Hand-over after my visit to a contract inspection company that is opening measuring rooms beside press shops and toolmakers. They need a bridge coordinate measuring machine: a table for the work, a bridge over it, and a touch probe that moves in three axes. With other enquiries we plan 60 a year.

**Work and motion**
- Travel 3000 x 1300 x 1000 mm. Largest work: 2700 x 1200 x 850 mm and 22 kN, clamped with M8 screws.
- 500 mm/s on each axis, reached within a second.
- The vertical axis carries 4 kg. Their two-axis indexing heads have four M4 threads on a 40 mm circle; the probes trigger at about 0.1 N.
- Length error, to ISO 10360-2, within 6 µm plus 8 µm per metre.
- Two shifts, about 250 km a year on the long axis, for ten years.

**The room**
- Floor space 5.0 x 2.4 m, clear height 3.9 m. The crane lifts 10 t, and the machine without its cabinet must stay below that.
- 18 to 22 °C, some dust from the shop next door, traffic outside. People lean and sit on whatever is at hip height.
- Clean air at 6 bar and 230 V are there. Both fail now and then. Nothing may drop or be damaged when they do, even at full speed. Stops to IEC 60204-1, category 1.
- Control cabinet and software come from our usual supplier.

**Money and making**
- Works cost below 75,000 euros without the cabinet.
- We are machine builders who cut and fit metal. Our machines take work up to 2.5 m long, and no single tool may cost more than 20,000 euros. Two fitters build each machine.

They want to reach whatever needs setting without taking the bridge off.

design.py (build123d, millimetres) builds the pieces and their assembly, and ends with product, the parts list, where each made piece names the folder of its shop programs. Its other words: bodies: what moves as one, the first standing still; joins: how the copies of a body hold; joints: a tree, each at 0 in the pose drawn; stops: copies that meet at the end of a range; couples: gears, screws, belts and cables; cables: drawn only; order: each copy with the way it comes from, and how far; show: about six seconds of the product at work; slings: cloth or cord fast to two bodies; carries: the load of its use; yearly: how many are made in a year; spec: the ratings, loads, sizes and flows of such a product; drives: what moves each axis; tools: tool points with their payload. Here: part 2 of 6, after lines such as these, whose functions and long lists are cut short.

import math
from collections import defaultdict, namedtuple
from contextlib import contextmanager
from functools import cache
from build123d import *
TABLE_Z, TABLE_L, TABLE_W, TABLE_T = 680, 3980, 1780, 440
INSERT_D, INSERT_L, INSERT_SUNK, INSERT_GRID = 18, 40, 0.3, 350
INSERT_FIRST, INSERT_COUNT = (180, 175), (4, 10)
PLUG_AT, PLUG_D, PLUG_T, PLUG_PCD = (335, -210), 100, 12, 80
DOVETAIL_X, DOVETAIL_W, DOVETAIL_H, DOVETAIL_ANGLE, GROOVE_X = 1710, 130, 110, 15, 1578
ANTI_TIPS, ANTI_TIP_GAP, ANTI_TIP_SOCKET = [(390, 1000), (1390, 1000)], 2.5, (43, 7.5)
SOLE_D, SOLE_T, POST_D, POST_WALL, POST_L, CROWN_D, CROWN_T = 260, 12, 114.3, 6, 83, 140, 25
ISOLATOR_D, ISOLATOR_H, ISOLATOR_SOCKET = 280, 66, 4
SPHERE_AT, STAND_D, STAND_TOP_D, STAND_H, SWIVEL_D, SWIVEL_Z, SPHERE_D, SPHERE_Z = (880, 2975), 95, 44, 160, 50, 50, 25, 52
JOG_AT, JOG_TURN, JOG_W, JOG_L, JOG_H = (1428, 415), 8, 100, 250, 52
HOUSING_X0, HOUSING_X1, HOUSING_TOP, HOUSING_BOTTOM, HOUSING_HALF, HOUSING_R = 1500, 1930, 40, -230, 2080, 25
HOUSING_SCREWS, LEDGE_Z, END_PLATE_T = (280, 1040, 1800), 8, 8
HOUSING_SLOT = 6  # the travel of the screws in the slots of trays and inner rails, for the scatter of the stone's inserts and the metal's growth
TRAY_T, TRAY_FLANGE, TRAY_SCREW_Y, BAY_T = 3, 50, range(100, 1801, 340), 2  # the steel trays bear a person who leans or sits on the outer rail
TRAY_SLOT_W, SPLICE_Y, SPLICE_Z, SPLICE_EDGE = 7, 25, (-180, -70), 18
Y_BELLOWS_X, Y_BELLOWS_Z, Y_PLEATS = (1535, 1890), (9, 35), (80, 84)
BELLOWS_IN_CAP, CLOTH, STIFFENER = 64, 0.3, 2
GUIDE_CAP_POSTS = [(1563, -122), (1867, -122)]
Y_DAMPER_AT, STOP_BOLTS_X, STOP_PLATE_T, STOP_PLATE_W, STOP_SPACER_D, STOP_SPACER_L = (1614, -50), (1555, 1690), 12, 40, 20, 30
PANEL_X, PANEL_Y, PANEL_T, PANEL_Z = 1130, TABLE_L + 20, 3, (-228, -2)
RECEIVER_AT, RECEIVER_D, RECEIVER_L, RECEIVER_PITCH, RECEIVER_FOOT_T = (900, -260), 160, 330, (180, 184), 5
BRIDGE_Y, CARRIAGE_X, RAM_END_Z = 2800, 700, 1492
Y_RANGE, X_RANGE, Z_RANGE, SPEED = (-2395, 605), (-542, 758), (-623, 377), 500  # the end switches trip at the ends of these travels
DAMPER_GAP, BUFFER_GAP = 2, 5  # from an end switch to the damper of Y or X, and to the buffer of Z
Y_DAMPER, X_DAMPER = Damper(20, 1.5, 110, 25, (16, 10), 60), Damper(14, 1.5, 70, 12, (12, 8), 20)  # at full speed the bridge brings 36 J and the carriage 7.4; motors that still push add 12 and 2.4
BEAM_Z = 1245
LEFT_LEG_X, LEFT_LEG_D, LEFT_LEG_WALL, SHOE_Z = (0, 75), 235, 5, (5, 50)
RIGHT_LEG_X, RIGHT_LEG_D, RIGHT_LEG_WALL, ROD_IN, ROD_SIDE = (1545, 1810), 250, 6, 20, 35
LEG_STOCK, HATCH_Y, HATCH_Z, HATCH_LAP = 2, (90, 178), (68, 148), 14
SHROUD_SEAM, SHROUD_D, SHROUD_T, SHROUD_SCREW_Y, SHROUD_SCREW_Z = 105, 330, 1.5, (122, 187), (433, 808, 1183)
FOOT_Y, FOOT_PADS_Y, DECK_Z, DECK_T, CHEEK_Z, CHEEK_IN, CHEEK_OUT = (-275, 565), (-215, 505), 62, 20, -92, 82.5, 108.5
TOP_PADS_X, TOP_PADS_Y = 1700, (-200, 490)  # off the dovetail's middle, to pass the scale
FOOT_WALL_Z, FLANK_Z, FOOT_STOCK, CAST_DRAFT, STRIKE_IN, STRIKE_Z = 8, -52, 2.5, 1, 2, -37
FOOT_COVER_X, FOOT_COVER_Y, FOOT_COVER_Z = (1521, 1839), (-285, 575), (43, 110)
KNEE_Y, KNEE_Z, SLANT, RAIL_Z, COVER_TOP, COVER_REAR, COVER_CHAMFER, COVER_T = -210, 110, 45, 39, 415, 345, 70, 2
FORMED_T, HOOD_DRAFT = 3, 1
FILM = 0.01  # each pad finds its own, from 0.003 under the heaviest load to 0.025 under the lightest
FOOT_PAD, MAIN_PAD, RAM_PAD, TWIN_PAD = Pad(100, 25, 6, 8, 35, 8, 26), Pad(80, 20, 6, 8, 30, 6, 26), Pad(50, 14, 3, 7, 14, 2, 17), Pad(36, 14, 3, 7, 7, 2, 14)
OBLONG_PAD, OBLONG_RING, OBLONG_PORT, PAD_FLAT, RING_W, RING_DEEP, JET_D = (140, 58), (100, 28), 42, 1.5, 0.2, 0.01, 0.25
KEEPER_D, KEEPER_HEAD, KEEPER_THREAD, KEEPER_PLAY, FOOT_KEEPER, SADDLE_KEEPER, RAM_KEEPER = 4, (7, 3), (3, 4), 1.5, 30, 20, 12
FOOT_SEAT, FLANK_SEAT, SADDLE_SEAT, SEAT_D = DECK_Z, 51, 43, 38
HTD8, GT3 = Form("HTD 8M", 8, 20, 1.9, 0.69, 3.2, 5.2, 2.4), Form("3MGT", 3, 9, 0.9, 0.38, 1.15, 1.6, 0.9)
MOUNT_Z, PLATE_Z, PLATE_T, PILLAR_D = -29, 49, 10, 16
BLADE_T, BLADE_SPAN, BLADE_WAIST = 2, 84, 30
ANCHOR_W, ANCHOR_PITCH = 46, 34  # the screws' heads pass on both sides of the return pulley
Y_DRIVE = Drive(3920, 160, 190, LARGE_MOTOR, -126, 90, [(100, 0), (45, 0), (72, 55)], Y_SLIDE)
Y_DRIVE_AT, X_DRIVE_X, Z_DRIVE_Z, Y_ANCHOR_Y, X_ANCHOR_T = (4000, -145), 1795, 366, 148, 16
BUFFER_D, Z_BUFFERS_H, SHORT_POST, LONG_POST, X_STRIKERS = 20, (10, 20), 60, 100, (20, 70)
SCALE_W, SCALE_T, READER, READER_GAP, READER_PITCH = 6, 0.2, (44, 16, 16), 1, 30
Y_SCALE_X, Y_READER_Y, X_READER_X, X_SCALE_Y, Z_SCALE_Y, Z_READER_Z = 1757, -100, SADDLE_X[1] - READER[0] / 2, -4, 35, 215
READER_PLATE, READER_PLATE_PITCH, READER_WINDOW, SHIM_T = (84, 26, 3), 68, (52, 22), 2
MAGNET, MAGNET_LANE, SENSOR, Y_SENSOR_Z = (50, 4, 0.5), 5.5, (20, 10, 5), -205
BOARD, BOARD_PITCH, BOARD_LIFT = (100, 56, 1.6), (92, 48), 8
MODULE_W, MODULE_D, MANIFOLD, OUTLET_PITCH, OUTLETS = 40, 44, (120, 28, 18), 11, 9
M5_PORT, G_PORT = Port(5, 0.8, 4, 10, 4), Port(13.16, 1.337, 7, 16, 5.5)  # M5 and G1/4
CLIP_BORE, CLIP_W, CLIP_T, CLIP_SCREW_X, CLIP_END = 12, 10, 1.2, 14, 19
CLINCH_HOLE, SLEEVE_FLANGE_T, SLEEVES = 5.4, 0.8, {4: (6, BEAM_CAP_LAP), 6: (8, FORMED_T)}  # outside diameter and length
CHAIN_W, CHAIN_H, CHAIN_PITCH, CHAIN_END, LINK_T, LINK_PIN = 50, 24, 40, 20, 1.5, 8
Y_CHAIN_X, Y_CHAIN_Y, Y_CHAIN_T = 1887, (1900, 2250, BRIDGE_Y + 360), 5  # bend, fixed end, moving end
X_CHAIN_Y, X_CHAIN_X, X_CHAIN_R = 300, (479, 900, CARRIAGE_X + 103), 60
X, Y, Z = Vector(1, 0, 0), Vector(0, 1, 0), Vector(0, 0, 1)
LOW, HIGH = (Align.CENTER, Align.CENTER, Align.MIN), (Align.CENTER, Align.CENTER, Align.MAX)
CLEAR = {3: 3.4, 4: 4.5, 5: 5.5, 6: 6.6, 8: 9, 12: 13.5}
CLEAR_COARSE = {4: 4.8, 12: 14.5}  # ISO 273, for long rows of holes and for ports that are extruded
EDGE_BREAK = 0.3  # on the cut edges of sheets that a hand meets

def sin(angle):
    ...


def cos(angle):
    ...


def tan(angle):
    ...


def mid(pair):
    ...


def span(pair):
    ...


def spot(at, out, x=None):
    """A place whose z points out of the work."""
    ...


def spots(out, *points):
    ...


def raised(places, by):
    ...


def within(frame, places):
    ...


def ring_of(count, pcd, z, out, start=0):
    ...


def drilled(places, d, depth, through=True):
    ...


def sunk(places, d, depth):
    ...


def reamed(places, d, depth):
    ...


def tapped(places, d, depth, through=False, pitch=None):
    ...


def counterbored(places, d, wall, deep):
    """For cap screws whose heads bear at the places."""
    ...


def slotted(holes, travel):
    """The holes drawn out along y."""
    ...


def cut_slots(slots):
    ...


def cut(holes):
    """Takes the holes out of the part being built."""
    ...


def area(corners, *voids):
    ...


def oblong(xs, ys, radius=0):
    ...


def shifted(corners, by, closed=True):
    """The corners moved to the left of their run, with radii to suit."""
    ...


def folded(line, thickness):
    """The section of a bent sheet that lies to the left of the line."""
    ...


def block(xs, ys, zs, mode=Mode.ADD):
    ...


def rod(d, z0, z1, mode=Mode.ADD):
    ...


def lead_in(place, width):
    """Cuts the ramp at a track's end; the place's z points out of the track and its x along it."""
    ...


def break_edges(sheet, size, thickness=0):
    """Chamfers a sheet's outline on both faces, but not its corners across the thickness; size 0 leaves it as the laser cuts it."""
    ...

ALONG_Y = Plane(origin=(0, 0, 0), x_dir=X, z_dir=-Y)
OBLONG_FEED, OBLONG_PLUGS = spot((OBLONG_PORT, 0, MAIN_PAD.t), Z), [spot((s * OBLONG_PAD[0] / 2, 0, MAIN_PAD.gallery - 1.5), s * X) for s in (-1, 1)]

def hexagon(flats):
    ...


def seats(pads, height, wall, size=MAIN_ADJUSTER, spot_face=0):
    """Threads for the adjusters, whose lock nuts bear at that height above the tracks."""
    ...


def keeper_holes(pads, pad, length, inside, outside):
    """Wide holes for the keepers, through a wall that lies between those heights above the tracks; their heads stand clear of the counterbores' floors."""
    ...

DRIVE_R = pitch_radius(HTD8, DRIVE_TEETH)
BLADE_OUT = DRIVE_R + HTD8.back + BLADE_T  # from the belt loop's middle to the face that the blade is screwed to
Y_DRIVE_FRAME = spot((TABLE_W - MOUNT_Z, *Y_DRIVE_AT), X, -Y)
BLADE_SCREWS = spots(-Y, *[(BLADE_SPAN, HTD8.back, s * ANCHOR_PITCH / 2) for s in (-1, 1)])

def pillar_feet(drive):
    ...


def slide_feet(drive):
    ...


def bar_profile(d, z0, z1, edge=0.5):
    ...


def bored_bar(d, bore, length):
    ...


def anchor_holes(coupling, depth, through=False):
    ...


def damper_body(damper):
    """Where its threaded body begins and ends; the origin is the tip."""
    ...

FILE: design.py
def make_damper(damper):
    with BuildPart() as part:
        rod(damper.d, *damper_body(damper))
        rod(0.3 * damper.d, damper_body(damper)[0], 0)
        rod(damper.cap[0], -damper.cap[1], 0)
        extrude(Plane.XY.offset(damper_body(damper)[1]) * hexagon(0.4 * damper.d), amount=4, mode=Mode.SUBTRACT)
    return part.part


def damper_seat(places, damper, wall):
    return tapped(places, damper.d, wall, True, damper.pitch)


# ---------------------------------------------------------------- scales, boards, air units and chains
READER_SCREWS = spots(Z, *[(s * READER_PITCH / 2, 0, READER[2]) for s in (-1, 1)])
READER_END_SCREWS = spots(X, *[(READER[0] / 2, s * 4, READER[2] / 2 - 1) for s in (-1, 1)])
READER_PLATE_SCREWS = spots(Z, *[(s * READER_PLATE_PITCH / 2, 0, 0) for s in (-1, 1)])
READER_HOLES = tapped(READER_SCREWS, 3, 10) + tapped(READER_END_SCREWS, 3, 4)
SENSOR_SCREW = spot((-5, 0, SENSOR[2]), Z)
BOARD_FEET = spots(Z, *[(a * BOARD_PITCH[0] / 2, b * BOARD_PITCH[1] / 2, 0) for a in (-1, 1) for b in (-1, 1)])
BOARD_PLUGS = {"scale": (-27, -22), "trunk": (-2, -22), "power": (30, -22), "reader": (-29, 22), "sensors": (-4, 22), "motor": (26, 22)}
MODULE_SCREWS = spots(Z, *[(s * 13, s * 13, MODULE_D) for s in (-1, 1)])
MODULE_SIDES = [spot((s * MODULE_W / 2, 0, MODULE_D / 2), s * X, -Y) for s in (1, -1)]
MODULE_PORTS = tapped(MODULE_SIDES, G_PORT.d, G_PORT.length + 2, True, G_PORT.pitch)
MANIFOLD_SCREWS = spots(Z, *[(s * 45, 9, MANIFOLD[2]) for s in (-1, 1)])
MANIFOLD_OUTLETS = spots(-Y, *[((k - OUTLETS // 2) * OUTLET_PITCH, -MANIFOLD[1] / 2, MANIFOLD[2] / 2) for k in range(OUTLETS)])
MANIFOLD_ENDS = [spot((s * MANIFOLD[0] / 2, -3, MANIFOLD[2] / 2), s * X) for s in (-1, 1)]


def make_read_head():
    """Its window looks down on the scale from z = 0."""
    with BuildPart() as part:
        Box(*READER, align=LOW)
        chamfer(part.edges().filter_by(Axis.X), 0.8)
        block((-6, 6), (-4, 4), (0, 0.5), Mode.SUBTRACT)
        cut(READER_HOLES)
    return part.part


def make_reader_plate():
    """Carries a read head through a window in its slide. It stands on shims, which set the head's gap from outside, and its wide holes set the head's yaw."""
    with BuildPart() as part:
        with BuildSketch():
            RectangleRounded(*READER_PLATE[:2], 4)
        extrude(amount=READER_PLATE[2])
        cut(drilled(raised(READER_SCREWS, READER_PLATE[2] - READER[2]), CLEAR[3], READER_PLATE[2]) + drilled(raised(READER_PLATE_SCREWS, READER_PLATE[2]), CLEAR[4] + 0.5, READER_PLATE[2]))
    return part.part


def reader_seat(reader, wall):
    """The threads for a reader plate, in a wall whose outside lies so far from the head's window."""
    return tapped(within(reader, raised(READER_PLATE_SCREWS, wall)), 4, 9)


def reader_window(reader, wall):
    return reader * Pos(0, 0, wall) * area(oblong(*[(-size / 2, size / 2) for size in READER_WINDOW], 6.5))


def make_shim():
    with BuildPart() as part:
        rod(12, 0, SHIM_T)
        rod(4.3, 0, SHIM_T, Mode.SUBTRACT)
    return part.part


def scale_tape(travel):
    with BuildPart() as part:
        Box(span(travel) + 2 * READER[0], SCALE_W, SCALE_T, align=LOW)
    return part.part


def make_y_scale():
    return scale_tape(Y_RANGE)


def make_x_scale():
    return scale_tape(X_RANGE)


def make_z_scale():
    return scale_tape(Z_RANGE)


def make_limit_magnet():
    with BuildPart() as part:
        Box(*MAGNET, align=LOW)
    return part.part


def limit_marks(scale, travel, side):
    """Places beside a scale for two magnets of opposite polarity, each of which holds one of the read head's end switches all through the overrun. Home is an optical mark in the tape's own track."""
    return [scale * Pos(end * (span(travel) + MAGNET[0]) / 2, side * MAGNET_LANE, 0) for end in (-1, 1)]


def sensor_hole(sensor):
    return tapped([sensor * SENSOR_SCREW * Pos(0, 0, -SENSOR[2])], 3, 7)


def make_temperature_sensor():
    with BuildPart() as part:
        Box(*SENSOR, align=LOW)
        chamfer(part.edges().group_by(Axis.Z)[-1], 1)
        cut(drilled([SENSOR_SCREW], CLEAR[3], SENSOR[2]))
    return part.part


def make_axis_board():
    with BuildPart() as part:
        with BuildSketch():
            RectangleRounded(*BOARD[:2], 2)
            with Locations(*[p.position for p in BOARD_FEET]):
                Circle(1.6, mode=Mode.SUBTRACT)
        extrude(amount=BOARD[2])
    return part.part


def air_module(top=(), bowl=0, gauge=False):
    """One block of a modular air unit: its back on z = 0, y upward, the air along x."""
    with BuildPart() as part:
        Box(MODULE_W, MODULE_W, MODULE_D, align=LOW)
        chamfer(part.edges().filter_by(Axis.Y), 2)
        with Locations(spot((0, MODULE_W / 2, MODULE_D / 2), Y)):
            for d, z0, z1 in top:
                rod(d, z0, z1)
        if bowl:
            with Locations(spot((0, -MODULE_W / 2, MODULE_D / 2), -Y)):
                rod(36, 0, bowl)
                rod(10, bowl, bowl + 12)
        if gauge:
            rod(26, MODULE_D, MODULE_D + 12)
        cut(drilled(MODULE_SIDES[:1], 8, MODULE_W) + MODULE_PORTS + drilled(MODULE_SCREWS, CLEAR[4], MODULE_D))
    return part.part


def make_shut_off_valve():
    return air_module([(14, 0, 8), (34, 8, 20)])


def make_water_separator():
    return air_module(bowl=75)


def make_fine_filter():
    return air_module([(18, 0, 10)], bowl=95)


def make_air_regulator():
    return air_module([(34, 0, 16), (28, 16, 44)], gauge=True)


def make_solenoid_valve():
    return air_module([(16, 0, 6), (30, 6, 38), (12, 38, 46)])


def make_pressure_switch():
    return air_module([(27, 0, 26), (12, 26, 36)])


BRANCH_PORT = spot((0, -MODULE_W / 2, MODULE_D / 2), -Y)
BRANCH_HOLES = drilled([BRANCH_PORT], 8, MODULE_W / 2) + tapped([BRANCH_PORT], G_PORT.d, G_PORT.length + 2, True, G_PORT.pitch)


def make_non_return_valve():
    """The branch to the receiver lies behind its seat."""
    with BuildPart() as part:
        add(air_module())
        cut(BRANCH_HOLES)
    return part.part


RECEIVER_AXIS = RECEIVER_FOOT_T + RECEIVER_D / 2 + 2
RECEIVER_PORT = spot((RECEIVER_L / 2, 0, RECEIVER_AXIS), X)
RECEIVER_SCREWS = spots(Z, *[(a * RECEIVER_PITCH[0] / 2, b * RECEIVER_PITCH[1] / 2, RECEIVER_FOOT_T) for a in (-1, 1) for b in (-1, 1)])
RECEIVER_HOLES = drilled([RECEIVER_PORT], 8, 20) + tapped([RECEIVER_PORT], G_PORT.d, G_PORT.length + 2, True, G_PORT.pitch)


def make_air_receiver():
    """Its feet stand on z = 0."""
    shell = [(-RECEIVER_L + 10, 0), (-10, 0), (-10, RECEIVER_D / 2, 50), (-RECEIVER_L + 10, RECEIVER_D / 2, 50)]
    room = [(x, max(r, 0), *blend) for x, r, *blend in shifted([(x, r or -2, *blend) for x, r, *blend in shell], 2)]
    with BuildPart() as part:
        for x in (-RECEIVER_PITCH[0] / 2, RECEIVER_PITCH[0] / 2):
            block((x - 12, x + 12), (-RECEIVER_PITCH[1] / 2 - 10, RECEIVER_PITCH[1] / 2 + 10), (0, RECEIVER_FOOT_T))
            block((x - 2, x + 2), (-50, 50), (0, RECEIVER_AXIS - 40))
        with Locations(RECEIVER_PORT):
            rod(24, -11, 0)
        for corners, mode in ((shell, Mode.ADD), (room, Mode.SUBTRACT)):
            revolve(area(corners).moved(Pos(RECEIVER_PORT.position)), Axis(RECEIVER_PORT.position, X), mode=mode)
        cut(RECEIVER_HOLES + drilled(RECEIVER_SCREWS, CLEAR[6], RECEIVER_FOOT_T))
    return part.part


def make_manifold():
    with BuildPart() as part:
        Box(*MANIFOLD, align=LOW)
        with Locations(*MANIFOLD_OUTLETS):
            rod(9, 0, 2)
        cut(drilled(MANIFOLD_ENDS[:1], 8, MANIFOLD[0]) + drilled(raised(MANIFOLD_OUTLETS, 2), 4, 13) + drilled(MANIFOLD_SCREWS, CLEAR[4], MANIFOLD[2]))
    return part.part


def make_blanking_plug(tube):
    with BuildPart() as part:
        rod(tube, -12, 0)
        rod(tube + 2, 0, 10)
    return part.part


def grommet(hole, bore, panel):
    """The panel reaches down from z = 0."""
    with BuildPart() as part:
        rod(hole + 5, -panel - 2, 2)
        fillet(part.edges().filter_by(GeomType.CIRCLE), 0.8)
        rod(hole + 6, -panel, 0, Mode.SUBTRACT)
        rod(hole, -panel, 0)
        rod(bore, -panel - 2, 2, Mode.SUBTRACT)
    return part.part


CLIP_SCREW = spot((CLIP_SCREW_X, 0, 2 * CLIP_T), Z)


def make_cable_clip():
    """The cables run along y."""
    with BuildPart() as part:
        with BuildSketch(ALONG_Y):
            add(area(oblong((0, CLIP_END), (0, 2 * CLIP_T))))
            with Locations((0, CLIP_BORE / 2 + CLIP_T)):
                Circle(CLIP_BORE / 2 + CLIP_T)
                Circle(CLIP_BORE / 2, mode=Mode.SUBTRACT)
        extrude(amount=CLIP_W / 2, both=True)
        cut(drilled([CLIP_SCREW], 4.4, 2 * CLIP_T))
    return part.part


def make_panel_socket():
    with BuildPart() as part:
        extrude(hexagon(27), amount=5)
        rod(23, 5, 24)
        rod(20, -16, 0)
        rod(19, 12, 24, Mode.SUBTRACT)
        block((-1, 1), (8, 10), (12, 22))  # key
    return part.part


CHAIN_END_SCREWS = spots(-Z, *[(0, s * 12, -CHAIN_H / 2) for s in (-1, 1)])
CHAIN_END_HOLES = tapped(CHAIN_END_SCREWS, 4, 5, True)


def chain_ends(places, radius):
    """The fixed end, below, and the moving end, above; the origin is the bend's centre."""
    bend, fixed, moving = places
    return [Pos(fixed - bend, 0, -radius), Pos(moving - bend, 0, radius) * Rot(180, 0, 0)]


def make_chain_end():
    inside = CHAIN_W / 2 - LINK_T - 0.05
    with BuildPart() as part:
        Box(CHAIN_END, 2 * inside, CHAIN_H)
        block((-CHAIN_END, CHAIN_END), (1 - inside, inside - 1), (5 - CHAIN_H / 2, CHAIN_H), Mode.SUBTRACT)
        with Locations(*[spot((0, s * inside, 0), s * Y) for s in (-1, 1)]):
            rod(LINK_PIN - 0.1, 0, 0.7)
        cut(CHAIN_END_HOLES)
    return part.part


def cable_chain(places, radius):
    ends, out = chain_ends(places, radius), radius + CHAIN_H / 2
    lower, upper = (end.position.X + CHAIN_END / 2 for end in ends)
    bars = [Pos(x, 0, side * radius) for end, side in ((lower, -1), (upper, 1)) for x in range(CHAIN_PITCH // 2, int(end) - CHAIN_PITCH, CHAIN_PITCH)]
    bars += [Rot(0, -a, 0) * Pos(0, 0, radius) for a in range(18, 180, 36)]
    with BuildPart() as part:
        with BuildSketch(*[ALONG_Y.offset(y) for y in (-CHAIN_W / 2, CHAIN_W / 2 - LINK_T)]):
            add(folded([(upper, out), (-out, out, out), (-out, -out, out), (lower, -out)], CHAIN_H))
            with Locations(*[(end.position.X, end.position.Z) for end in ends]):
                Circle(LINK_PIN / 2, mode=Mode.SUBTRACT)
        extrude(amount=LINK_T)
        with Locations(*raised(bars, CHAIN_H / 2 - 1.5), *raised(bars, 1.5 - CHAIN_H / 2)):
            Box(10, CHAIN_W - LINK_T, LINK_T)
    return part.part


Y_CHAIN_R = (CHEEK_Z - Y_CHAIN_T - HOUSING_BOTTOM - TRAY_T - CHAIN_H) / 2
Y_CHAIN = spot((Y_CHAIN_X, Y_CHAIN_Y[0], HOUSING_BOTTOM + TRAY_T + CHAIN_H / 2 + Y_CHAIN_R), Z, Y)
X_CHAIN = Location((X_CHAIN_X[0], X_CHAIN_Y, COVER_T + CHAIN_H / 2 + X_CHAIN_R))
Y_CHAIN_FIXED, Y_CHAIN_MOVING = (within(Y_CHAIN * end, CHAIN_END_SCREWS) for end in chain_ends(Y_CHAIN_Y, Y_CHAIN_R))
X_CHAIN_FIXED, X_CHAIN_MOVING = (within(X_CHAIN * end, CHAIN_END_SCREWS) for end in chain_ends(X_CHAIN_X, X_CHAIN_R))


def make_y_cable_chain():
    return cable_chain(Y_CHAIN_Y, Y_CHAIN_R)


def make_x_cable_chain():
    return cable_chain(X_CHAIN_X, X_CHAIN_R)


def bellows(length, width, height, pleats):
    """Pleated fabric along x between two end stiffeners."""
    end = STIFFENER
    cloth = CLOTH * math.hypot(1, 2 * pleats * height / length)  # measured upright
    folds = [(end + (length - 2 * end) * k / (2 * pleats), (height - cloth) * (k % 2)) for k in range(2 * pleats + 1)]
    with BuildPart() as part:
        with BuildSketch(ALONG_Y):
            Polygon((0, 0), *folds, (length, 0), (length, height), (length - end, height), *[(x, z + cloth) for x, z in folds[::-1]], (end, height), (0, height), align=None)
        extrude(amount=-width)
    return part.part


# ---------------------------------------------------------------- table and supports
def to_bridge(places):
    return within(Pos(0, -BRIDGE_Y, 0), places)


def both_halves(places):
    return places + within(Pos(0, HOUSING_HALF, 0), places)


INSERTS = spots(Z, *[(INSERT_FIRST[0] + i * INSERT_GRID, INSERT_FIRST[1] + k * INSERT_GRID, 0) for i in range(INSERT_COUNT[0]) for k in range(INSERT_COUNT[1])])
PLUG = spot((PLUG_AT[0], 0, PLUG_AT[1]), -Y, X)
PLUG_SCREWS = ring_of(4, PLUG_PCD, -4.5, Z, 45)
INNER_RAIL, OUTER_RAIL = Pos(HOUSING_X0, 0, 0), Pos(HOUSING_X1, 0, 0)
INNER_RAIL_SCREWS = spots(Z, *[(57, y, LEDGE_Z - 5) for y in HOUSING_SCREWS])
OUTER_RAIL_SCREWS = spots(X, *[(0, y, -18) for y in HOUSING_SCREWS])
TRAY_SCREWS = spots(X, *[(TABLE_W + TRAY_T, y, HOUSING_BOTTOM - 20) for y in TRAY_SCREW_Y])
INNER_PORT, OUTER_PORT = (8, 9), (-10, 0)
GUIDE_PLATE_BOLTS = spots(-Y, *[(x, -END_PLATE_T, z) for x, z in ((1540, -180), (1740, -180), *[(x, Y_DAMPER_AT[1]) for x in STOP_BOLTS_X])])
GUIDE_PLATE_SCREWS = spots(-Y, (HOUSING_X0 + INNER_PORT[0], -END_PLATE_T, INNER_PORT[1]), (HOUSING_X1 + OUTER_PORT[0], -END_PLATE_T, OUTER_PORT[1]))
GUIDE_PLATE_POSTS = spots(-Y, *[(x, -END_PLATE_T, z) for x, z in GUIDE_CAP_POSTS])
STRIKE_Y, STOP_PLATE_Y = (FOOT_Y[0] + STRIKE_IN, FOOT_Y[1] - STRIKE_IN), TABLE_L + STOP_SPACER_L
Y_DAMPERS = [spot((Y_DAMPER_AT[0], BRIDGE_Y + y + end - way * DAMPER_GAP, Y_DAMPER_AT[1]), way * Y) for y, end, way in zip(STRIKE_Y, Y_RANGE, (1, -1))]
Y_DAMPER_NUTS = [spot((Y_DAMPER_AT[0], y, Y_DAMPER_AT[1]), Y) for y in (0, STOP_PLATE_Y + STOP_PLATE_T)]
STOP_PLATE_FEET = spots(Y, *[(x, TABLE_L, Y_DAMPER_AT[1]) for x in STOP_BOLTS_X])
STOP_PLATE_BOLTS = raised(STOP_PLATE_FEET, STOP_SPACER_L + STOP_PLATE_T)
RECEIVER = spot((RECEIVER_AT[0], TABLE_L, RECEIVER_AT[1]), Y, X)
PANEL_POSTS = spots(Y, *[(x, TABLE_L, z) for x in (PANEL_X + 15, HOUSING_X0 - 30) for z in (PANEL_Z[0] + 15, PANEL_Z[1] - 18)])
Y_SCALE = spot((Y_SCALE_X, BRIDGE_Y + Y_READER_Y + mid(Y_RANGE), 0), Z, -Y)
Y_SENSOR = spot((TABLE_W, Y_SCALE.position.Y, Y_SENSOR_Z), X, Y)  # at the scale's middle, far from the motor's heat
Y_MARKS = limit_marks(Y_SCALE, Y_RANGE, 1)
BAY_SCREWS = spots(Y, *[(x, TABLE_L + BAY_T, HOUSING_BOTTOM - 20) for x in (HOUSING_X0 + 50, TABLE_W - 50)])
TABLE_HOLES = (sunk(INSERTS, INSERT_D + 0.3, INSERT_L + INSERT_SUNK) + sunk([PLUG], PLUG_D, PLUG_T) + sunk([PLUG], 60, 300) + tapped(within(PLUG, raised(PLUG_SCREWS, 4.5 - PLUG_T)), 4, 12)
               + tapped(both_halves(within(INNER_RAIL, raised(INNER_RAIL_SCREWS, 5 - LEDGE_Z))), 5, 16) + tapped(raised(both_halves(TRAY_SCREWS), -TRAY_T) + raised(BAY_SCREWS, -BAY_T), 6, 16)
               + tapped(raised(GUIDE_PLATE_BOLTS, -END_PLATE_T) + STOP_PLATE_FEET, 8, 22) + tapped(PANEL_POSTS + within(Y_DRIVE_FRAME, pillar_feet(Y_DRIVE) + slide_feet(Y_DRIVE)), 6, 14)
               + tapped(within(RECEIVER, raised(RECEIVER_SCREWS, -RECEIVER_FOOT_T)), 6, 14) + sensor_hole(Y_SENSOR) + sunk(spots(-Z, *[(x, y, -TABLE_T) for x, y in ANTI_TIPS]), *ANTI_TIP_SOCKET))


def flank_pad(side, y, port):
    return spot((DOVETAIL_X + side * (DOVETAIL_W / 2 + FLANK_Z * tan(DOVETAIL_ANGLE)), y, FLANK_Z), (side * cos(DOVETAIL_ANGLE), 0, -sin(DOVETAIL_ANGLE)), port)


def make_granite_table():
    top, under = DOVETAIL_W / 2, DOVETAIL_W / 2 - DOVETAIL_H * tan(DOVETAIL_ANGLE)
    with BuildPart() as part:
        with BuildSketch(ALONG_Y):
            add(area([(0, -TABLE_T, 4), (TABLE_W, -TABLE_T, 4), (TABLE_W, -DOVETAIL_H), (DOVETAIL_X + under, -DOVETAIL_H), (DOVETAIL_X + top, 0, 1), (DOVETAIL_X - top, 0, 1),
                      (DOVETAIL_X - under, -DOVETAIL_H), (GROOVE_X, -DOVETAIL_H), (GROOVE_X, 0), (0, 0, 3)]))
        extrude(amount=-TABLE_L)
        lead_in(spot((DOVETAIL_X, 0, 0), Z, Y), DOVETAIL_W + 2)
        for side in (-1, 1):
            lead_in(flank_pad(side, 0, Y), MAIN_PAD.d + 10)
        cut(TABLE_HOLES)
    return part.part


INSERT_HOLES, INSERT_GROOVES = tapped([spot((0, 0, 0), Z)], 8, 20), (-14, -28)  # M8 x 1.25 clamping thread


def make_table_insert():
    with BuildPart() as part:
        with BuildSketch(Plane.XZ):
            add(area([(0, -INSERT_L), (INSERT_D / 2, -INSERT_L), (INSERT_D / 2, -0.5), (INSERT_D / 2 - 0.5, 0), (0, 0)]))
            with Locations(*[(INSERT_D / 2, z + 1) for z in INSERT_GROOVES]):  # keys for the potting resin
                Rectangle(2, 2, mode=Mode.SUBTRACT)
        revolve(axis=Axis.Z)
        cut(INSERT_HOLES)
    return part.part


PLUG_PROFILE, PLUG_HOLES = bar_profile(PLUG_D - 0.6, -PLUG_T, 0, 1), counterbored(PLUG_SCREWS, 4, PLUG_T - 4.5, 4.5)


def make_lifting_plug():
    with BuildPart() as part:
        with BuildSketch(Plane.XZ):
            add(area(PLUG_PROFILE))
        revolve(axis=Axis.Z)
        cut(PLUG_HOLES)
    return part.part


CROWN_HOLES = tapped([spot((0, 0, CROWN_T), Z)], 24, CROWN_T, True)


def make_pedestal_sole():
    with BuildPart() as part:
        with BuildSketch():
            Circle(SOLE_D / 2)
            Circle(15, mode=Mode.SUBTRACT)  # vents the post
        extrude(amount=SOLE_T)
    return part.part


def make_pedestal_post():
    with BuildPart() as part:
        with BuildSketch():
            Circle(POST_D / 2)
            Circle(POST_D / 2 - POST_WALL, mode=Mode.SUBTRACT)
        extrude(amount=POST_L)
    return part.part


def make_pedestal_crown():
    with BuildPart() as part:
        rod(CROWN_D, 0, CROWN_T)
        cut(CROWN_HOLES)
    return part.part


def make_isolator():
    with BuildPart() as part:
        rod(ISOLATOR_D, 0, 30)
        rod(ISOLATOR_D - 16, 30, ISOLATOR_H - 8)
        rod(ISOLATOR_D, ISOLATOR_H - 8, ISOLATOR_H)
        rod(42, 0, ISOLATOR_SOCKET, Mode.SUBTRACT)
    return part.part


STAND_HOLES = tapped([spot((0, 0, 0), -Z), spot((0, 0, STAND_H), Z)], 8, 20)
STAND_PROFILE = [(0, 0), (STAND_D / 2 - 1, 0), (STAND_D / 2, 1), (STAND_D / 2, 0.35 * STAND_H, 280), (STAND_TOP_D / 2, STAND_H), (0, STAND_H)]


def make_sphere_stand():
    with BuildPart() as part:
        with BuildSketch(Plane.XZ):
            add(area(STAND_PROFILE))
        revolve(axis=Axis.Z)
        cut(STAND_HOLES)
    return part.part


SWIVEL_NECK, SWIVEL_TOP, SWIVEL_FACE = 24, SWIVEL_Z + 24, (24, 3)
SWIVEL_SOCKET = spot((0, SWIVEL_FACE[1] - SWIVEL_D / 2, SWIVEL_Z), -Y)  # takes a second sphere, and is shut by a screw
SWIVEL_HOLES = tapped([spot((0, 0, 0), -Z)], 8, 16) + tapped([spot((0, 0, SWIVEL_TOP), Z)], 8, 14) + sunk(raised([SWIVEL_SOCKET], SWIVEL_FACE[1]), *SWIVEL_FACE) + tapped([SWIVEL_SOCKET], 10, 14.5)


def make_sphere_knob():
    with BuildPart() as part:
        with Locations((0, 0, SWIVEL_Z)):
            Sphere(SWIVEL_D / 2)
        split(bisect_by=Plane.XY.offset(SWIVEL_TOP), keep=Keep.BOTTOM)
        rod(SWIVEL_NECK, 0, SWIVEL_Z)
        cut(SWIVEL_HOLES)
    return part.part


def make_reference_sphere():
    with BuildPart() as part:
        rod(8, -12, 0)
        rod(13, 0, 12)
        rod(9, 12, SPHERE_Z)
        with Locations((0, 0, SPHERE_Z)):
            Sphere(SPHERE_D / 2)
    return part.part


JOG_STICK, JOG_STOP, JOG_KEYS, JOG_LEAD = Pos(-4, -72, JOG_H), Pos(0, 92, JOG_H), Pos(0, 18, JOG_H), spot((-27, -JOG_L / 2, 20), -Y)
JOG_KNOB, JOG_SWITCH, JOG_SEAM_Z = Pos(-33, 100, JOG_H), spot((4, -JOG_L / 2, 27), -Y, X), 38


def make_jog_box():
    with BuildPart() as part:
        with BuildSketch():
            RectangleRounded(JOG_W, JOG_L, 10)
        extrude(amount=JOG_H)
        chamfer(part.edges().group_by(Axis.Z)[-1], 5)
        with BuildSketch(Plane.XY.offset(JOG_SEAM_Z)):  # the lid's seam
            RectangleRounded(JOG_W + 2, JOG_L + 2, 11)
            RectangleRounded(JOG_W - 2, JOG_L - 2, 9, mode=Mode.SUBTRACT)
        extrude(amount=1, mode=Mode.SUBTRACT)
        with Locations(JOG_LEAD):
            Cone(11, 6, 45, align=LOW)
        with Locations(JOG_KNOB):  # sets the speed
            Cone(10, 8, 16, align=LOW)
        with Locations(JOG_SWITCH):  # slide switch on its plate
            Box(38, 16, 1, align=LOW)
            with Locations((-8, 0)):
                Box(10, 6, 5, align=LOW)
    return part.part


def make_jog_stick():
    with BuildPart() as part:
        with BuildSketch(Plane.XZ):
            add(area([(0, 0), (24, 0), (24, 8, 2), (18, 10, 1), (21, 15, 1.5), (14, 18, 1), (16, 23, 1.5), (8, 28), (8, 34), (16, 38, 2), (17, 68, 7), (0, 70)]))
        revolve(axis=Axis.Z)
    return part.part


def make_jog_keys():
    with BuildPart() as part:
        Box(78, 92, 0.8, align=LOW)
        with GridLocations(19, 22, 4, 4):
            Box(15, 17, 2, align=LOW)
    return part.part


def make_stop_collar():
    with BuildPart() as part:
        rod(40, 0, 10)
    return part.part


def make_stop_button():
    with BuildPart() as part:
        with BuildSketch(Plane.XZ):
            add(area([(0, 0), (12, 0), (12, 10), (19, 12), (19, 26, 6), (0, 29)]))
        revolve(axis=Axis.Z)
    return part.part


# ---------------------------------------------------------------- guideway housing
def rail_ports(port):
    return [spot((port[0], 0, port[1]), -Y), spot((port[0], HOUSING_HALF, port[1]), Y)]


INNER_RAIL_SECTION = area([(0, 0), (66, 0), (66, LEDGE_Z, 1), (46, LEDGE_Z, 1), (43, 6, 2), (15, 6, 2), (15, 16, 4), (4, 16, 2), (4, HOUSING_TOP - 3, 2), (50, HOUSING_TOP - 3, 1), (50, HOUSING_TOP, 1), (0, HOUSING_TOP, 3)])
INNER_RAIL_HOLES = counterbored(INNER_RAIL_SCREWS[1:2], 5, LEDGE_Z - 5, 5) + tapped(rail_ports(INNER_PORT), 5, 12)
INNER_RAIL_SLOTS = slotted(counterbored(INNER_RAIL_SCREWS[::2], 5, LEDGE_Z - 5, 5), HOUSING_SLOT)  # the middle screw locates the rail

OUTER_RAIL_SECTION = area([(0, -30), (0, HOUSING_TOP, HOUSING_R), (-60, HOUSING_TOP, 1), (-60, HOUSING_TOP - 3, 1), (-34, HOUSING_TOP - 3), (-34, LEDGE_Z), (-70, LEDGE_Z, 1), (-70, LEDGE_Z - 4, 1), (-17, LEDGE_Z - 4, 2),
                           (-17, -5, 4), (-4, -5), (-4, -30)], [(-4, LEDGE_Z, 1), (-4, HOUSING_TOP - 4, HOUSING_R - 4), (-30, HOUSING_TOP - 4, 2), (-30, LEDGE_Z, 2)])
OUTER_RAIL_HOLES = drilled(OUTER_RAIL_SCREWS, CLEAR[4], 4) + tapped(rail_ports(OUTER_PORT), 5, 12)


def make_inner_rail():
    with BuildPart() as part:
        extrude(ALONG_Y * INNER_RAIL_SECTION, amount=HOUSING_HALF, dir=Y)
        cut(INNER_RAIL_HOLES)
        cut_slots(INNER_RAIL_SLOTS)
    return part.part


def make_outer_rail():
    with BuildPart() as part:
        extrude(ALONG_Y * OUTER_RAIL_SECTION, amount=HOUSING_HALF, dir=Y)
        cut(OUTER_RAIL_HOLES)
    return part.part


TRAY_WALL_X = HOUSING_X1 - 4
SPLICE_SCREWS = spots(X, *[(TRAY_WALL_X + TRAY_T, HOUSING_HALF + s * SPLICE_Y, z) for s in (-1, 1) for z in SPLICE_Z])
GUIDE_TRAY_HOLES = (tapped(spots(X, *[(TRAY_WALL_X, y, z) for y in (SPLICE_Y, HOUSING_HALF - SPLICE_Y) for z in SPLICE_Z]), 4, TRAY_T, True)
                    + drilled(within(OUTER_RAIL, raised(OUTER_RAIL_SCREWS, -4)), CLINCH_HOLE, TRAY_T)
                    + drilled(within(Pos(0, -HOUSING_HALF, 0), raised(Y_CHAIN_FIXED, TRAY_T)), CLEAR[4], TRAY_T))
GUIDE_TRAY_SLOTS = slotted(drilled(TRAY_SCREWS, TRAY_SLOT_W, TRAY_T), HOUSING_SLOT)


def make_guide_tray(edge=EDGE_BREAK):
    line = [(TABLE_W + TRAY_T, HOUSING_BOTTOM - TRAY_FLANGE), (TABLE_W + TRAY_T, HOUSING_BOTTOM, TRAY_T), (TRAY_WALL_X, HOUSING_BOTTOM, 2 * TRAY_T), (TRAY_WALL_X, -7)]
    with BuildPart() as part:
        extrude(ALONG_Y * folded(line, TRAY_T), amount=HOUSING_HALF, dir=Y)
        break_edges(part.part, edge, TRAY_T)
        cut(GUIDE_TRAY_HOLES)
        cut_slots(GUIDE_TRAY_SLOTS)
    return part.part


def make_tray_splice():
    with BuildPart() as part:
        with BuildSketch(Plane.YZ.offset(TRAY_WALL_X)):
            with Locations((HOUSING_HALF, mid(SPLICE_Z))):
                RectangleRounded(2 * (SPLICE_Y + SPLICE_EDGE), span(SPLICE_Z) + 2 * SPLICE_EDGE, 6)
        extrude(amount=TRAY_T)
        cut(drilled(SPLICE_SCREWS, CLEAR[4], TRAY_T))
    return part.part


def make_bay_floor(edge=EDGE_BREAK):  # shuts the Y drive's bay from below
    line = [(2 * HOUSING_HALF - 1, HOUSING_BOTTOM + BAY_T), (TABLE_L, HOUSING_BOTTOM + BAY_T, 2 * BAY_T), (TABLE_L, HOUSING_BOTTOM - 34)]
    with BuildPart() as part:
        extrude(Plane.YZ.offset(HOUSING_X0 + 1) * folded(line, BAY_T), amount=TABLE_W - HOUSING_X0 - 2, dir=X)
        break_edges(part.part, edge, BAY_T)
        cut(drilled(BAY_SCREWS, CLEAR[6], BAY_T))
    return part.part


SHELF_SCREWS = spots(-Y, *[(mid(Y_BELLOWS_X) + s * 140, -END_PLATE_T - BAY_T, -12) for s in (-1, 1)])
GUIDE_PLATE_HOLES = (drilled(GUIDE_PLATE_BOLTS, CLEAR[8], END_PLATE_T) + drilled(GUIDE_PLATE_SCREWS, CLEAR[5], END_PLATE_T) + tapped(GUIDE_PLATE_POSTS, 6, END_PLATE_T, True)
                     + tapped(raised(SHELF_SCREWS, -BAY_T), 4, END_PLATE_T, True) + damper_seat(Y_DAMPER_NUTS[:1], Y_DAMPER, END_PLATE_T))


def make_guide_end_plate(edge=EDGE_BREAK):
    """The bellows pass over its top."""
    left, right, step = HOUSING_X0 + 1, HOUSING_X1 - 1, Y_BELLOWS_X[0] - 4
    with BuildPart() as part:
        with BuildSketch(ALONG_Y):
            add(area([(left, HOUSING_BOTTOM + 1, 12), (right, HOUSING_BOTTOM + 1, 12), (right, LEDGE_Z, 3), (step, LEDGE_Z, 3), (step, HOUSING_TOP - 1, 3), (left, HOUSING_TOP - 1, 12)]))
        extrude(amount=END_PLATE_T)
        break_edges(part.part, edge)
        cut(GUIDE_PLATE_HOLES)
    return part.part


def make_bellows_shelf():  # takes the closed pack inside the cap
    line = [(-END_PLATE_T, -22), (-END_PLATE_T, LEDGE_Z - 1, 2 * BAY_T), (-BELLOWS_IN_CAP, LEDGE_Z - 1, BAY_T), (-BELLOWS_IN_CAP, Y_BELLOWS_Z[1] - 2)]
    with BuildPart() as part:
        extrude(Plane.YZ.offset(Y_BELLOWS_X[0]) * folded(line, BAY_T), amount=span(Y_BELLOWS_X), dir=X)
        cut(drilled(SHELF_SCREWS, CLEAR[4], BAY_T))
    return part.part


STOP_PLATE_HOLES = drilled(STOP_PLATE_BOLTS, CLEAR[8], STOP_PLATE_T) + damper_seat(Y_DAMPER_NUTS[1:], Y_DAMPER, STOP_PLATE_T)


def make_stop_plate():  # bridges the groove behind the table
    with BuildPart() as part:
        with BuildSketch(ALONG_Y.offset(-STOP_PLATE_Y)):
            with Locations((mid(STOP_BOLTS_X), Y_DAMPER_AT[1])):
                RectangleRounded(span(STOP_BOLTS_X) + 30, STOP_PLATE_W, 6)
        extrude(amount=-STOP_PLATE_T)
        cut(STOP_PLATE_HOLES)
    return part.part


def make_stop_spacer():
    return bored_bar(STOP_SPACER_D, CLEAR[8], STOP_SPACER_L)


GUIDE_CAP_DEPTH = END_PLATE_T + LONG_POST + FORMED_T


def sleeve_holes(screws, d):
    """The screws of the formed covers clamp steel sleeves, so that the plastic carries none of their preload."""
    return drilled(screws, SLEEVES[d][0] + 0.2, SLEEVES[d][1])


def guide_cap_body(inset, past=0):
    """The front cap's form, inset from its outside and run on past its rim."""
    draft, r = 3, 8 - inset
    rim = [(HOUSING_X0 - FORMED_T, HOUSING_BOTTOM - FORMED_T, 16), (HOUSING_X1 + FORMED_T, HOUSING_BOTTOM - FORMED_T, 16),
           (HOUSING_X1 + FORMED_T, HOUSING_TOP + FORMED_T, HOUSING_R + FORMED_T), (HOUSING_X0 - FORMED_T, HOUSING_TOP + FORMED_T, 16)]
    side = shifted([(60, -300), (60, 100), (-48, 100), (-GUIDE_CAP_DEPTH, -55), (-GUIDE_CAP_DEPTH, -300)], inset)
    with BuildPart() as form:
        with BuildSketch(ALONG_Y.offset(-past)):
            add(area(shifted(rim, inset - past * tan(draft))))
        extrude(amount=GUIDE_CAP_DEPTH + past + 1, taper=draft)
        with BuildSketch(Plane.YZ.offset(HOUSING_X0 - 20)):
            add(area([*side[:3], (*side[3][:2], 60 - inset), side[4]]))
        extrude(amount=500, mode=Mode.INTERSECT)
        fillet([e for e in form.edges() if e.bounding_box().max.Y < -40 and abs(e.tangent_at().Y) < 0.9 and not (e.length > 300 and -200 < e.center().Z < 20)], r)
    return form.part


GUIDE_CAP_HOLES = sleeve_holes(raised(GUIDE_PLATE_POSTS, LONG_POST + FORMED_T), 6)


@cache
def make_front_guide_cap():
    with BuildPart() as part:
        add(guide_cap_body(0, -0.5))
        add(guide_cap_body(FORMED_T, 1), mode=Mode.SUBTRACT)
        cut(GUIDE_CAP_HOLES)
    return part.part


def make_rear_guide_cap():
    with BuildPart() as part:
        add(mirror(make_front_guide_cap(), Plane.XZ, mode=Mode.PRIVATE))
    return part.part


def make_front_y_bellows():
    return bellows(BELLOWS_IN_CAP + BRIDGE_Y + FOOT_Y[0], span(Y_BELLOWS_X), span(Y_BELLOWS_Z), Y_PLEATS[0])


def make_rear_y_bellows():
    return bellows(BELLOWS_IN_CAP + 2 * HOUSING_HALF - BRIDGE_Y - FOOT_Y[1], span(Y_BELLOWS_X), span(Y_BELLOWS_Z), Y_PLEATS[1])


AIR_UNITS = ["Shut-off valve", "Water separator", "Fine filter", "Air regulator", "Solenoid valve", "Pressure switch", "Non-return valve"]
AIR_PLACES = [spot((PANEL_X + 50 + k * MODULE_W, PANEL_Y + PANEL_T, -85), Y, -X) for k in range(len(AIR_UNITS))]
MAIN_IN, MAIN_OUT = AIR_PLACES[0] * MODULE_SIDES[0], AIR_PLACES[-1] * MODULE_SIDES[1]
RECEIVER_FEED = [AIR_PLACES[-1] * BRANCH_PORT, RECEIVER * RECEIVER_PORT]
SOCKET_NAMES, PANEL_WAY_D = ["power", "Z", "X", "head", "Y", "jog"], 22
SOCKETS = spots(-X, *[(HOUSING_X0 - PANEL_T, PANEL_Y + 110 + 28 * (k % 2), -27 - 35 * k) for k in range(len(SOCKET_NAMES))])
Y_BOARD, PANEL_WAYS = spot((HOUSING_X0, PANEL_Y + 62, -115), X, Z), spots(X, *[(HOUSING_X0, PANEL_Y + PANEL_T + MODULE_D / 2, z) for z in (-28, -85)])
AIR_UNIT_FEET = [p for place in AIR_PLACES for p in within(place, raised(MODULE_SCREWS, -MODULE_D))]
PANEL_HOLES = (drilled(raised(PANEL_POSTS, PANEL_Y - TABLE_L + PANEL_T), CLEAR[6], PANEL_T) + drilled(SOCKETS, 20.5, PANEL_T) + tapped(within(Y_BOARD, BOARD_FEET), 3, PANEL_T, True)
               + drilled(PANEL_WAYS, PANEL_WAY_D, PANEL_T) + drilled(AIR_UNIT_FEET, CLINCH_HOLE, PANEL_T))


def make_service_panel(edge=EDGE_BREAK):
    with BuildPart() as part:
        extrude(Plane.XY.offset(PANEL_Z[0]) * folded([(PANEL_X, PANEL_Y), (HOUSING_X0, PANEL_Y, 2 * PANEL_T), (HOUSING_X0, 2 * HOUSING_HALF - 1)], PANEL_T), amount=span(PANEL_Z), dir=Z)
        break_edges(part.part, edge, PANEL_T)
        cut(PANEL_HOLES)
    return part.part


def make_panel_grommet():
    return grommet(PANEL_WAY_D, PANEL_WAY_D - 8, PANEL_T)


# ---------------------------------------------------------------- bridge: foot and legs
TOP_PADS = raised([spot((TOP_PADS_X, y, 0), Z, port) for y, port in zip(TOP_PADS_Y, (Y, -Y))], FILM)
INNER_PADS, OUTER_PADS = (raised([flank_pad(side, y, port) for y, port in zip(FOOT_PADS_Y, (Y, -Y))], FILM) for side in (-1, 1))
LEFT_PAD = spot((mid(LEFT_LEG_X), LEFT_LEG_D / 2, FILM), Z, Y)
LEFT_RODS = [(mid(LEFT_LEG_X), y) for y in (ROD_IN, LEFT_LEG_D - ROD_IN)]
RIGHT_RODS = [(x, y) for x in (RIGHT_LEG_X[0] + ROD_SIDE, RIGHT_LEG_X[1] - ROD_SIDE) for y in (ROD_IN, RIGHT_LEG_D - ROD_IN)]
LEFT_DOWELS = [(LEFT_LEG_X[0] + 9, 70), (LEFT_LEG_X[1] - 9, 70)]
RIGHT_DOWELS = [(mid(RIGHT_LEG_X), y) for y in (10, RIGHT_LEG_D - 10)]
DOWEL_D, DOWEL_L, DOWEL_TIGHT, DOWEL_FREE, DOWEL_SLOT, NUT_SUNK = 8, 20, 7.97, 8.2, 2, 22
SPOT_FACE_Z = DECK_Z - DECK_T + 1  # under the foot's deck
Y_COUPLING = spot((TABLE_W - MOUNT_Z, Y_ANCHOR_Y - BLADE_SPAN, Y_DRIVE_AT[1] + DRIVE_R), X, Y)
BELT_BLOCK_H = CHEEK_Z - Y_DRIVE_AT[1] - BLADE_OUT
Y_READER = spot((Y_SCALE_X, Y_READER_Y, READER_GAP), Z, -Y)
Y_READER_WALL = DECK_Z - READER_GAP
FOOT_MANIFOLD = spot((DOVETAIL_X, 425, DECK_Z), Z, X)
FOOT_POSTS, FOOT_POST_L = spots(Z, (mid(FOOT_COVER_X) - 100, -120, DECK_Z), (mid(FOOT_COVER_X) + 100, 455, DECK_Z)), FOOT_COVER_Z[1] - FORMED_T - DECK_Z
FOOT_WAY, FOOT_WAY_SIZE = (DOVETAIL_X, 385), (84, 16)
CHAIN_PLATE_SCREWS = spots(-Z, *[(DOVETAIL_X + mid((CHEEK_IN, CHEEK_OUT)), Y_CHAIN_Y[2] - BRIDGE_Y + s * 14, CHEEK_Z - Y_CHAIN_T) for s in (-1, 1)])


def at_height(points, z, out):
    return spots(out, *[(x, y, z) for x, y in points])


def drafted(plane, corners, height, draft=CAST_DRAFT, mode=Mode.ADD):
    """A prism that narrows away from the plane."""
    face = area(corners)
    extrude(plane * (face if face.normal_at().Z * height > 0 else -face), amount=abs(height), taper=draft, mode=mode)


@cache
def foot_casting():
    """An inverted channel over the dovetail, with its machining stock; it parts at its top."""
    top, ends, under, low = Plane.XY.offset(DECK_Z + FOOT_STOCK), (FOOT_Y[0] - 3, FOOT_Y[1] + 3), DECK_Z - DECK_T, CHEEK_Z - FOOT_STOCK
    post = oblong((Y_COUPLING.position.X - ANCHOR_W / 2 - 3, Y_COUPLING.position.X + ANCHOR_W / 2 + 3), (Y_ANCHOR_Y - 14, Y_ANCHOR_Y + 14), 7)
    with BuildPart() as casting:
        drafted(top, oblong((DOVETAIL_X - CHEEK_OUT, DOVETAIL_X + CHEEK_OUT), ends, 8), low - top.origin.Z)
        drafted(top, oblong((RIGHT_LEG_X[0] - 1, DOVETAIL_X), (-140, RIGHT_LEG_D + 30), 20), -DECK_T - FOOT_STOCK)  # ledge under the leg
        drafted(top, post, low - top.origin.Z)  # post for the coupling
        fillet([e for e in casting.edges().filter_by(Axis.Y) if abs(e.center().Z - under) < 0.1 and DOVETAIL_X - CHEEK_OUT < e.center().X < DOVETAIL_X], 5)
        for ys, z, radius in (((ends[0] + 20, ends[1] - 20), under, 12), ((ends[0] - 30, ends[1] + 30), FOOT_WALL_Z, 12)):
            with BuildPart(mode=Mode.PRIVATE) as room:
                half = CHEEK_IN + (DECK_Z - low + 1) * tan(CAST_DRAFT) + (z - under) * 0.005
                drafted(Plane.XY.offset(low - 1), oblong((DOVETAIL_X - half, DOVETAIL_X + half), ys, radius), z - low + 1)
                fillet(room.edges().group_by(Axis.Z)[-1], 5)
                drafted(top, post, low - 2 - top.origin.Z, mode=Mode.SUBTRACT)
            add(room.part, mode=Mode.SUBTRACT)
    return casting.part


FOOT_HOLES = (seats(TOP_PADS, FOOT_SEAT - FILM, DECK_T) + seats(INNER_PADS + OUTER_PADS, FLANK_SEAT, 19, spot_face=13) + drilled(at_height(RIGHT_RODS, DECK_Z, Z), CLEAR[12], DECK_T)
              + sunk(at_height(RIGHT_RODS, SPOT_FACE_Z - 6, -Z), 28, 6) + reamed(at_height(RIGHT_DOWELS, DECK_Z, Z), DOWEL_TIGHT, 11) + tapped(FOOT_POSTS, 6, 10)
              + reader_seat(Y_READER, Y_READER_WALL) + keeper_holes(TOP_PADS, FOOT_PAD, FOOT_KEEPER, DECK_Z - DECK_T, DECK_Z) + keeper_holes(INNER_PADS + OUTER_PADS, MAIN_PAD, FOOT_KEEPER, 28, 64)
              + tapped(within(FOOT_MANIFOLD, raised(MANIFOLD_SCREWS, -MANIFOLD[2])), 4, 10) + tapped(raised(CHAIN_PLATE_SCREWS, -Y_CHAIN_T), 5, 13) + anchor_holes(Y_COUPLING * Pos(0, BELT_BLOCK_H, 0), 12))


def make_foot():
    with BuildPart() as part:
        add(foot_casting())
        split(bisect_by=Plane.XY.offset(DECK_Z), keep=Keep.BOTTOM)
        split(bisect_by=Plane.XY.offset(CHEEK_Z), keep=Keep.TOP)
        for y, way in zip(FOOT_Y, (-1, 1)):  # faces for the bellows
            block((HOUSING_X0, HOUSING_X1), (y, y + way * 10), (FOOT_WALL_Z - 2, DECK_Z), Mode.SUBTRACT)
        for y, way in zip(STRIKE_Y, (-1, 1)):  # faces for the dampers
            block((HOUSING_X0, HOUSING_X1), (y, y + way * 10), (CHEEK_Z, STRIKE_Z), Mode.SUBTRACT)
        extrude(reader_window(Y_READER, Y_READER_WALL), amount=DECK_T + 1, dir=-Z, mode=Mode.SUBTRACT)
        with BuildSketch(Plane.XY.offset(DECK_Z)):  # way for the hoses
            with Locations(FOOT_WAY):
                SlotOverall(*FOOT_WAY_SIZE)
        extrude(amount=-DECK_T - 1, mode=Mode.SUBTRACT)
        cut(FOOT_HOLES)
    return part.part


BELT_BLOCK_HOLES = drilled(raised(BLADE_SCREWS, -BLADE_T), CLEAR[4], BELT_BLOCK_H)


def make_belt_block():
    with BuildPart() as part:
        with BuildSketch(ALONG_Y.offset(-HTD8.back - BLADE_T)):
            with Locations((BLADE_SPAN, 0)):
                RectangleRounded(16, ANCHOR_W, 3)
        extrude(amount=-BELT_BLOCK_H)
        cut(BELT_BLOCK_HOLES)
    return part.part


READER_POST_D, READER_POST_L = 12, Y_READER_WALL + SHIM_T - READER[2]


def make_reader_post():
    return bored_bar(READER_POST_D, CLEAR[3], READER_POST_L)


CHAIN_PLATE_HOLES = drilled(CHAIN_PLATE_SCREWS, CLEAR[5], Y_CHAIN_T) + drilled(to_bridge(raised(Y_CHAIN_MOVING, Y_CHAIN_T)), CLEAR[4], Y_CHAIN_T)


def make_chain_plate():
    y = Y_CHAIN_Y[2] - BRIDGE_Y
    with BuildPart() as part:
        with BuildSketch(Plane.XY.offset(CHEEK_Z)):
            add(area(oblong((DOVETAIL_X + CHEEK_IN + 3, Y_CHAIN_X + CHAIN_W / 2), (y - 24, y + 24), 5)))
        extrude(amount=-Y_CHAIN_T)
        cut(CHAIN_PLATE_HOLES)
    return part.part


def leg_section(xs, depth, wall, rods, dowels):
    """A box with ports for the tie rods and beads for the dowels."""
    with BuildSketch(mode=Mode.PRIVATE) as section:
        add(area(oblong(xs, (0, depth), 8)))
        add(area(shifted(oblong(xs, (0, depth), 8), wall)), mode=Mode.SUBTRACT)
        with Locations(*[(x, y + math.copysign(8, y - depth / 2)) for x, y in rods]):
            Rectangle(12, 18)
        with Locations(*rods):
            Circle(12)
            Circle(CLEAR_COARSE[12] / 2, mode=Mode.SUBTRACT)
        with Locations(*dowels):
            Circle(8)
    return section.sketch.face()


def leg_holes(dowels, low):
    return drilled(at_height(dowels, low, -Z), DOWEL_FREE, 11, False) + reamed(at_height(dowels, BEAM_Z, Z), DOWEL_TIGHT, 11)


LEFT_LEG = (LEFT_LEG_X, LEFT_LEG_D, LEFT_LEG_WALL, LEFT_RODS, LEFT_DOWELS)
RIGHT_LEG = (RIGHT_LEG_X, RIGHT_LEG_D, RIGHT_LEG_WALL, RIGHT_RODS, RIGHT_DOWELS)
SHROUD_SCREWS = (spots(X, *[(RIGHT_LEG_X[1] + SHROUD_T, y, z) for y in SHROUD_SCREW_Y for z in SHROUD_SCREW_Z])
                 + spots(-X, *[(RIGHT_LEG_X[0] - SHROUD_T, RIGHT_LEG_D - 22, z) for z in SHROUD_SCREW_Z]))
HATCH = Plane.YZ.offset(LEFT_LEG_X[0]) * area(oblong(HATCH_Y, HATCH_Z, 10))  # to the left pad's adjuster, which levels the beam, and its hose
HATCH_SCREWS = spots(-X, *[(LEFT_LEG_X[0] - SHROUD_T, y, z) for y in (HATCH_Y[0] - HATCH_LAP / 2, HATCH_Y[1] + HATCH_LAP / 2) for z in HATCH_Z])
LEFT_LEG_HOLES = leg_holes(LEFT_DOWELS, SHOE_Z[1]) + tapped(raised(HATCH_SCREWS, -SHROUD_T), 4, LEFT_LEG_WALL, True)
RIGHT_LEG_HOLES = leg_holes(RIGHT_DOWELS, DECK_Z) + tapped(raised(SHROUD_SCREWS, -SHROUD_T), 4, RIGHT_LEG_WALL, True)


def make_left_leg():
    with BuildPart() as part:
        extrude(Plane.XY.offset(SHOE_Z[1]) * leg_section(*LEFT_LEG), amount=BEAM_Z - SHOE_Z[1], dir=Z)
        extrude(HATCH, amount=LEFT_LEG_WALL + 1, dir=X, mode=Mode.SUBTRACT)
        cut(LEFT_LEG_HOLES)
    return part.part


def make_hatch_cover():
    with BuildPart() as part:
        with BuildSketch(Plane.YZ.offset(LEFT_LEG_X[0])):
            add(area(shifted(oblong(HATCH_Y, HATCH_Z), -HATCH_LAP)))
        extrude(amount=-SHROUD_T)
        fillet(part.edges().filter_by(Axis.X), 6)
        cut(drilled(HATCH_SCREWS, CLEAR[4], SHROUD_T))
    return part.part


def make_right_leg():
    with BuildPart() as part:
        extrude(Plane.XY.offset(DECK_Z) * leg_section(*RIGHT_LEG), amount=BEAM_Z - DECK_Z, dir=Z)
        cut(RIGHT_LEG_HOLES)
    return part.part


SHOE_ROOF = MAIN_PAD.t + 4
SHOE_POCKET = oblong([mid(LEFT_LEG_X) + s * (OBLONG_PAD[1] / 2 + 1) for s in (-1, 1)], [LEFT_LEG_D / 2 + s * (OBLONG_PAD[0] / 2 + 1) for s in (-1, 1)], 12)
SHOE_HOLES = (seats([LEFT_PAD], SHOE_Z[1] - FILM, SHOE_Z[1] - SHOE_ROOF) + sunk(at_height(LEFT_RODS, SHOE_Z[0], -Z), 28, NUT_SUNK) + drilled(at_height(LEFT_RODS, SHOE_Z[1], Z), CLEAR[12], span(SHOE_Z) - NUT_SUNK)
              + drilled(raised([LEFT_PAD * OBLONG_FEED], SHOE_Z[1] - MAIN_PAD.t - FILM), 16, SHOE_Z[1] - SHOE_ROOF) + reamed(at_height(LEFT_DOWELS, SHOE_Z[1], Z), DOWEL_TIGHT, 11)
              + keeper_holes([LEFT_PAD], MAIN_PAD, SADDLE_KEEPER, SHOE_ROOF, SHOE_Z[1]))


def make_shoe():
    with BuildPart() as part:
        with BuildSketch(Plane.XY.offset(SHOE_Z[0])):
            add(area(oblong(LEFT_LEG_X, (0, LEFT_LEG_D), 8)))
        extrude(amount=span(SHOE_Z))
        with BuildSketch():
            add(area(SHOE_POCKET))
        extrude(amount=SHOE_ROOF, mode=Mode.SUBTRACT)
        cut(SHOE_HOLES)
    return part.part


SHROUD_LINE = [(RIGHT_LEG_X[1] + SHROUD_T, SHROUD_SEAM), (RIGHT_LEG_X[1] + SHROUD_T, RIGHT_LEG_D + 5, 2 * SHROUD_T), (RIGHT_LEG_X[1] + SHROUD_T - 75, SHROUD_D, 2 * SHROUD_T),
               (RIGHT_LEG_X[0] - SHROUD_T, SHROUD_D, 2 * SHROUD_T), (RIGHT_LEG_X[0] - SHROUD_T, RIGHT_LEG_D - 36)]
LEG_SHROUD_HOLES = drilled(SHROUD_SCREWS, CLEAR[4], SHROUD_T)


def make_leg_shroud(edge=EDGE_BREAK):
    with BuildPart() as part:
        extrude(Plane.XY.offset(FOOT_COVER_Z[1] + 1) * folded(SHROUD_LINE, SHROUD_T), amount=BEAM_Z - FOOT_COVER_Z[1] - 2, dir=Z)
        break_edges(part.part, edge, SHROUD_T)
        cut(LEG_SHROUD_HOLES)
    return part.part


def foot_cover_body(inset, past=0):
    (front, rear), (low, high), draft = FOOT_COVER_Y, FOOT_COVER_Z, 3
    side = shifted([(front - 20, 0), (rear + 20, 0), (rear + 20, high - 51), (rear - 65, high, 40), (front + 65, high, 40), (front - 20, high - 51)], inset)
    with BuildPart() as form:
        drafted(Plane.XY.offset(low - past), shifted(oblong(FOOT_COVER_X, FOOT_COVER_Y, 25), inset - past * tan(draft)), high - low + past + 1, draft)
        with BuildSketch(Plane.YZ.offset(FOOT_COVER_X[0] - 20)):
            add(area(side))
        extrude(amount=400, mode=Mode.INTERSECT)
        fillet([e for e in form.edges() if e.bounding_box().min.Z > low + 10 and not (abs(e.tangent_at().X) > 0.99 and e.center().Z > high - 20)], 8 - inset)
    return form.part


FOOT_COVER_OPENING = [(RIGHT_LEG_X[0] - 1.5, -1.5, 8), (RIGHT_LEG_X[1] + 1.5, -1.5, 8), (RIGHT_LEG_X[1] + 1.5, RIGHT_LEG_D + 3, 8), (RIGHT_LEG_X[1] - 75, SHROUD_D - 2, 8), (RIGHT_LEG_X[0] - 1.5, SHROUD_D - 2, 8)]
FOOT_COVER_HOLES = sleeve_holes(raised(FOOT_POSTS, FOOT_POST_L + FORMED_T), 6)
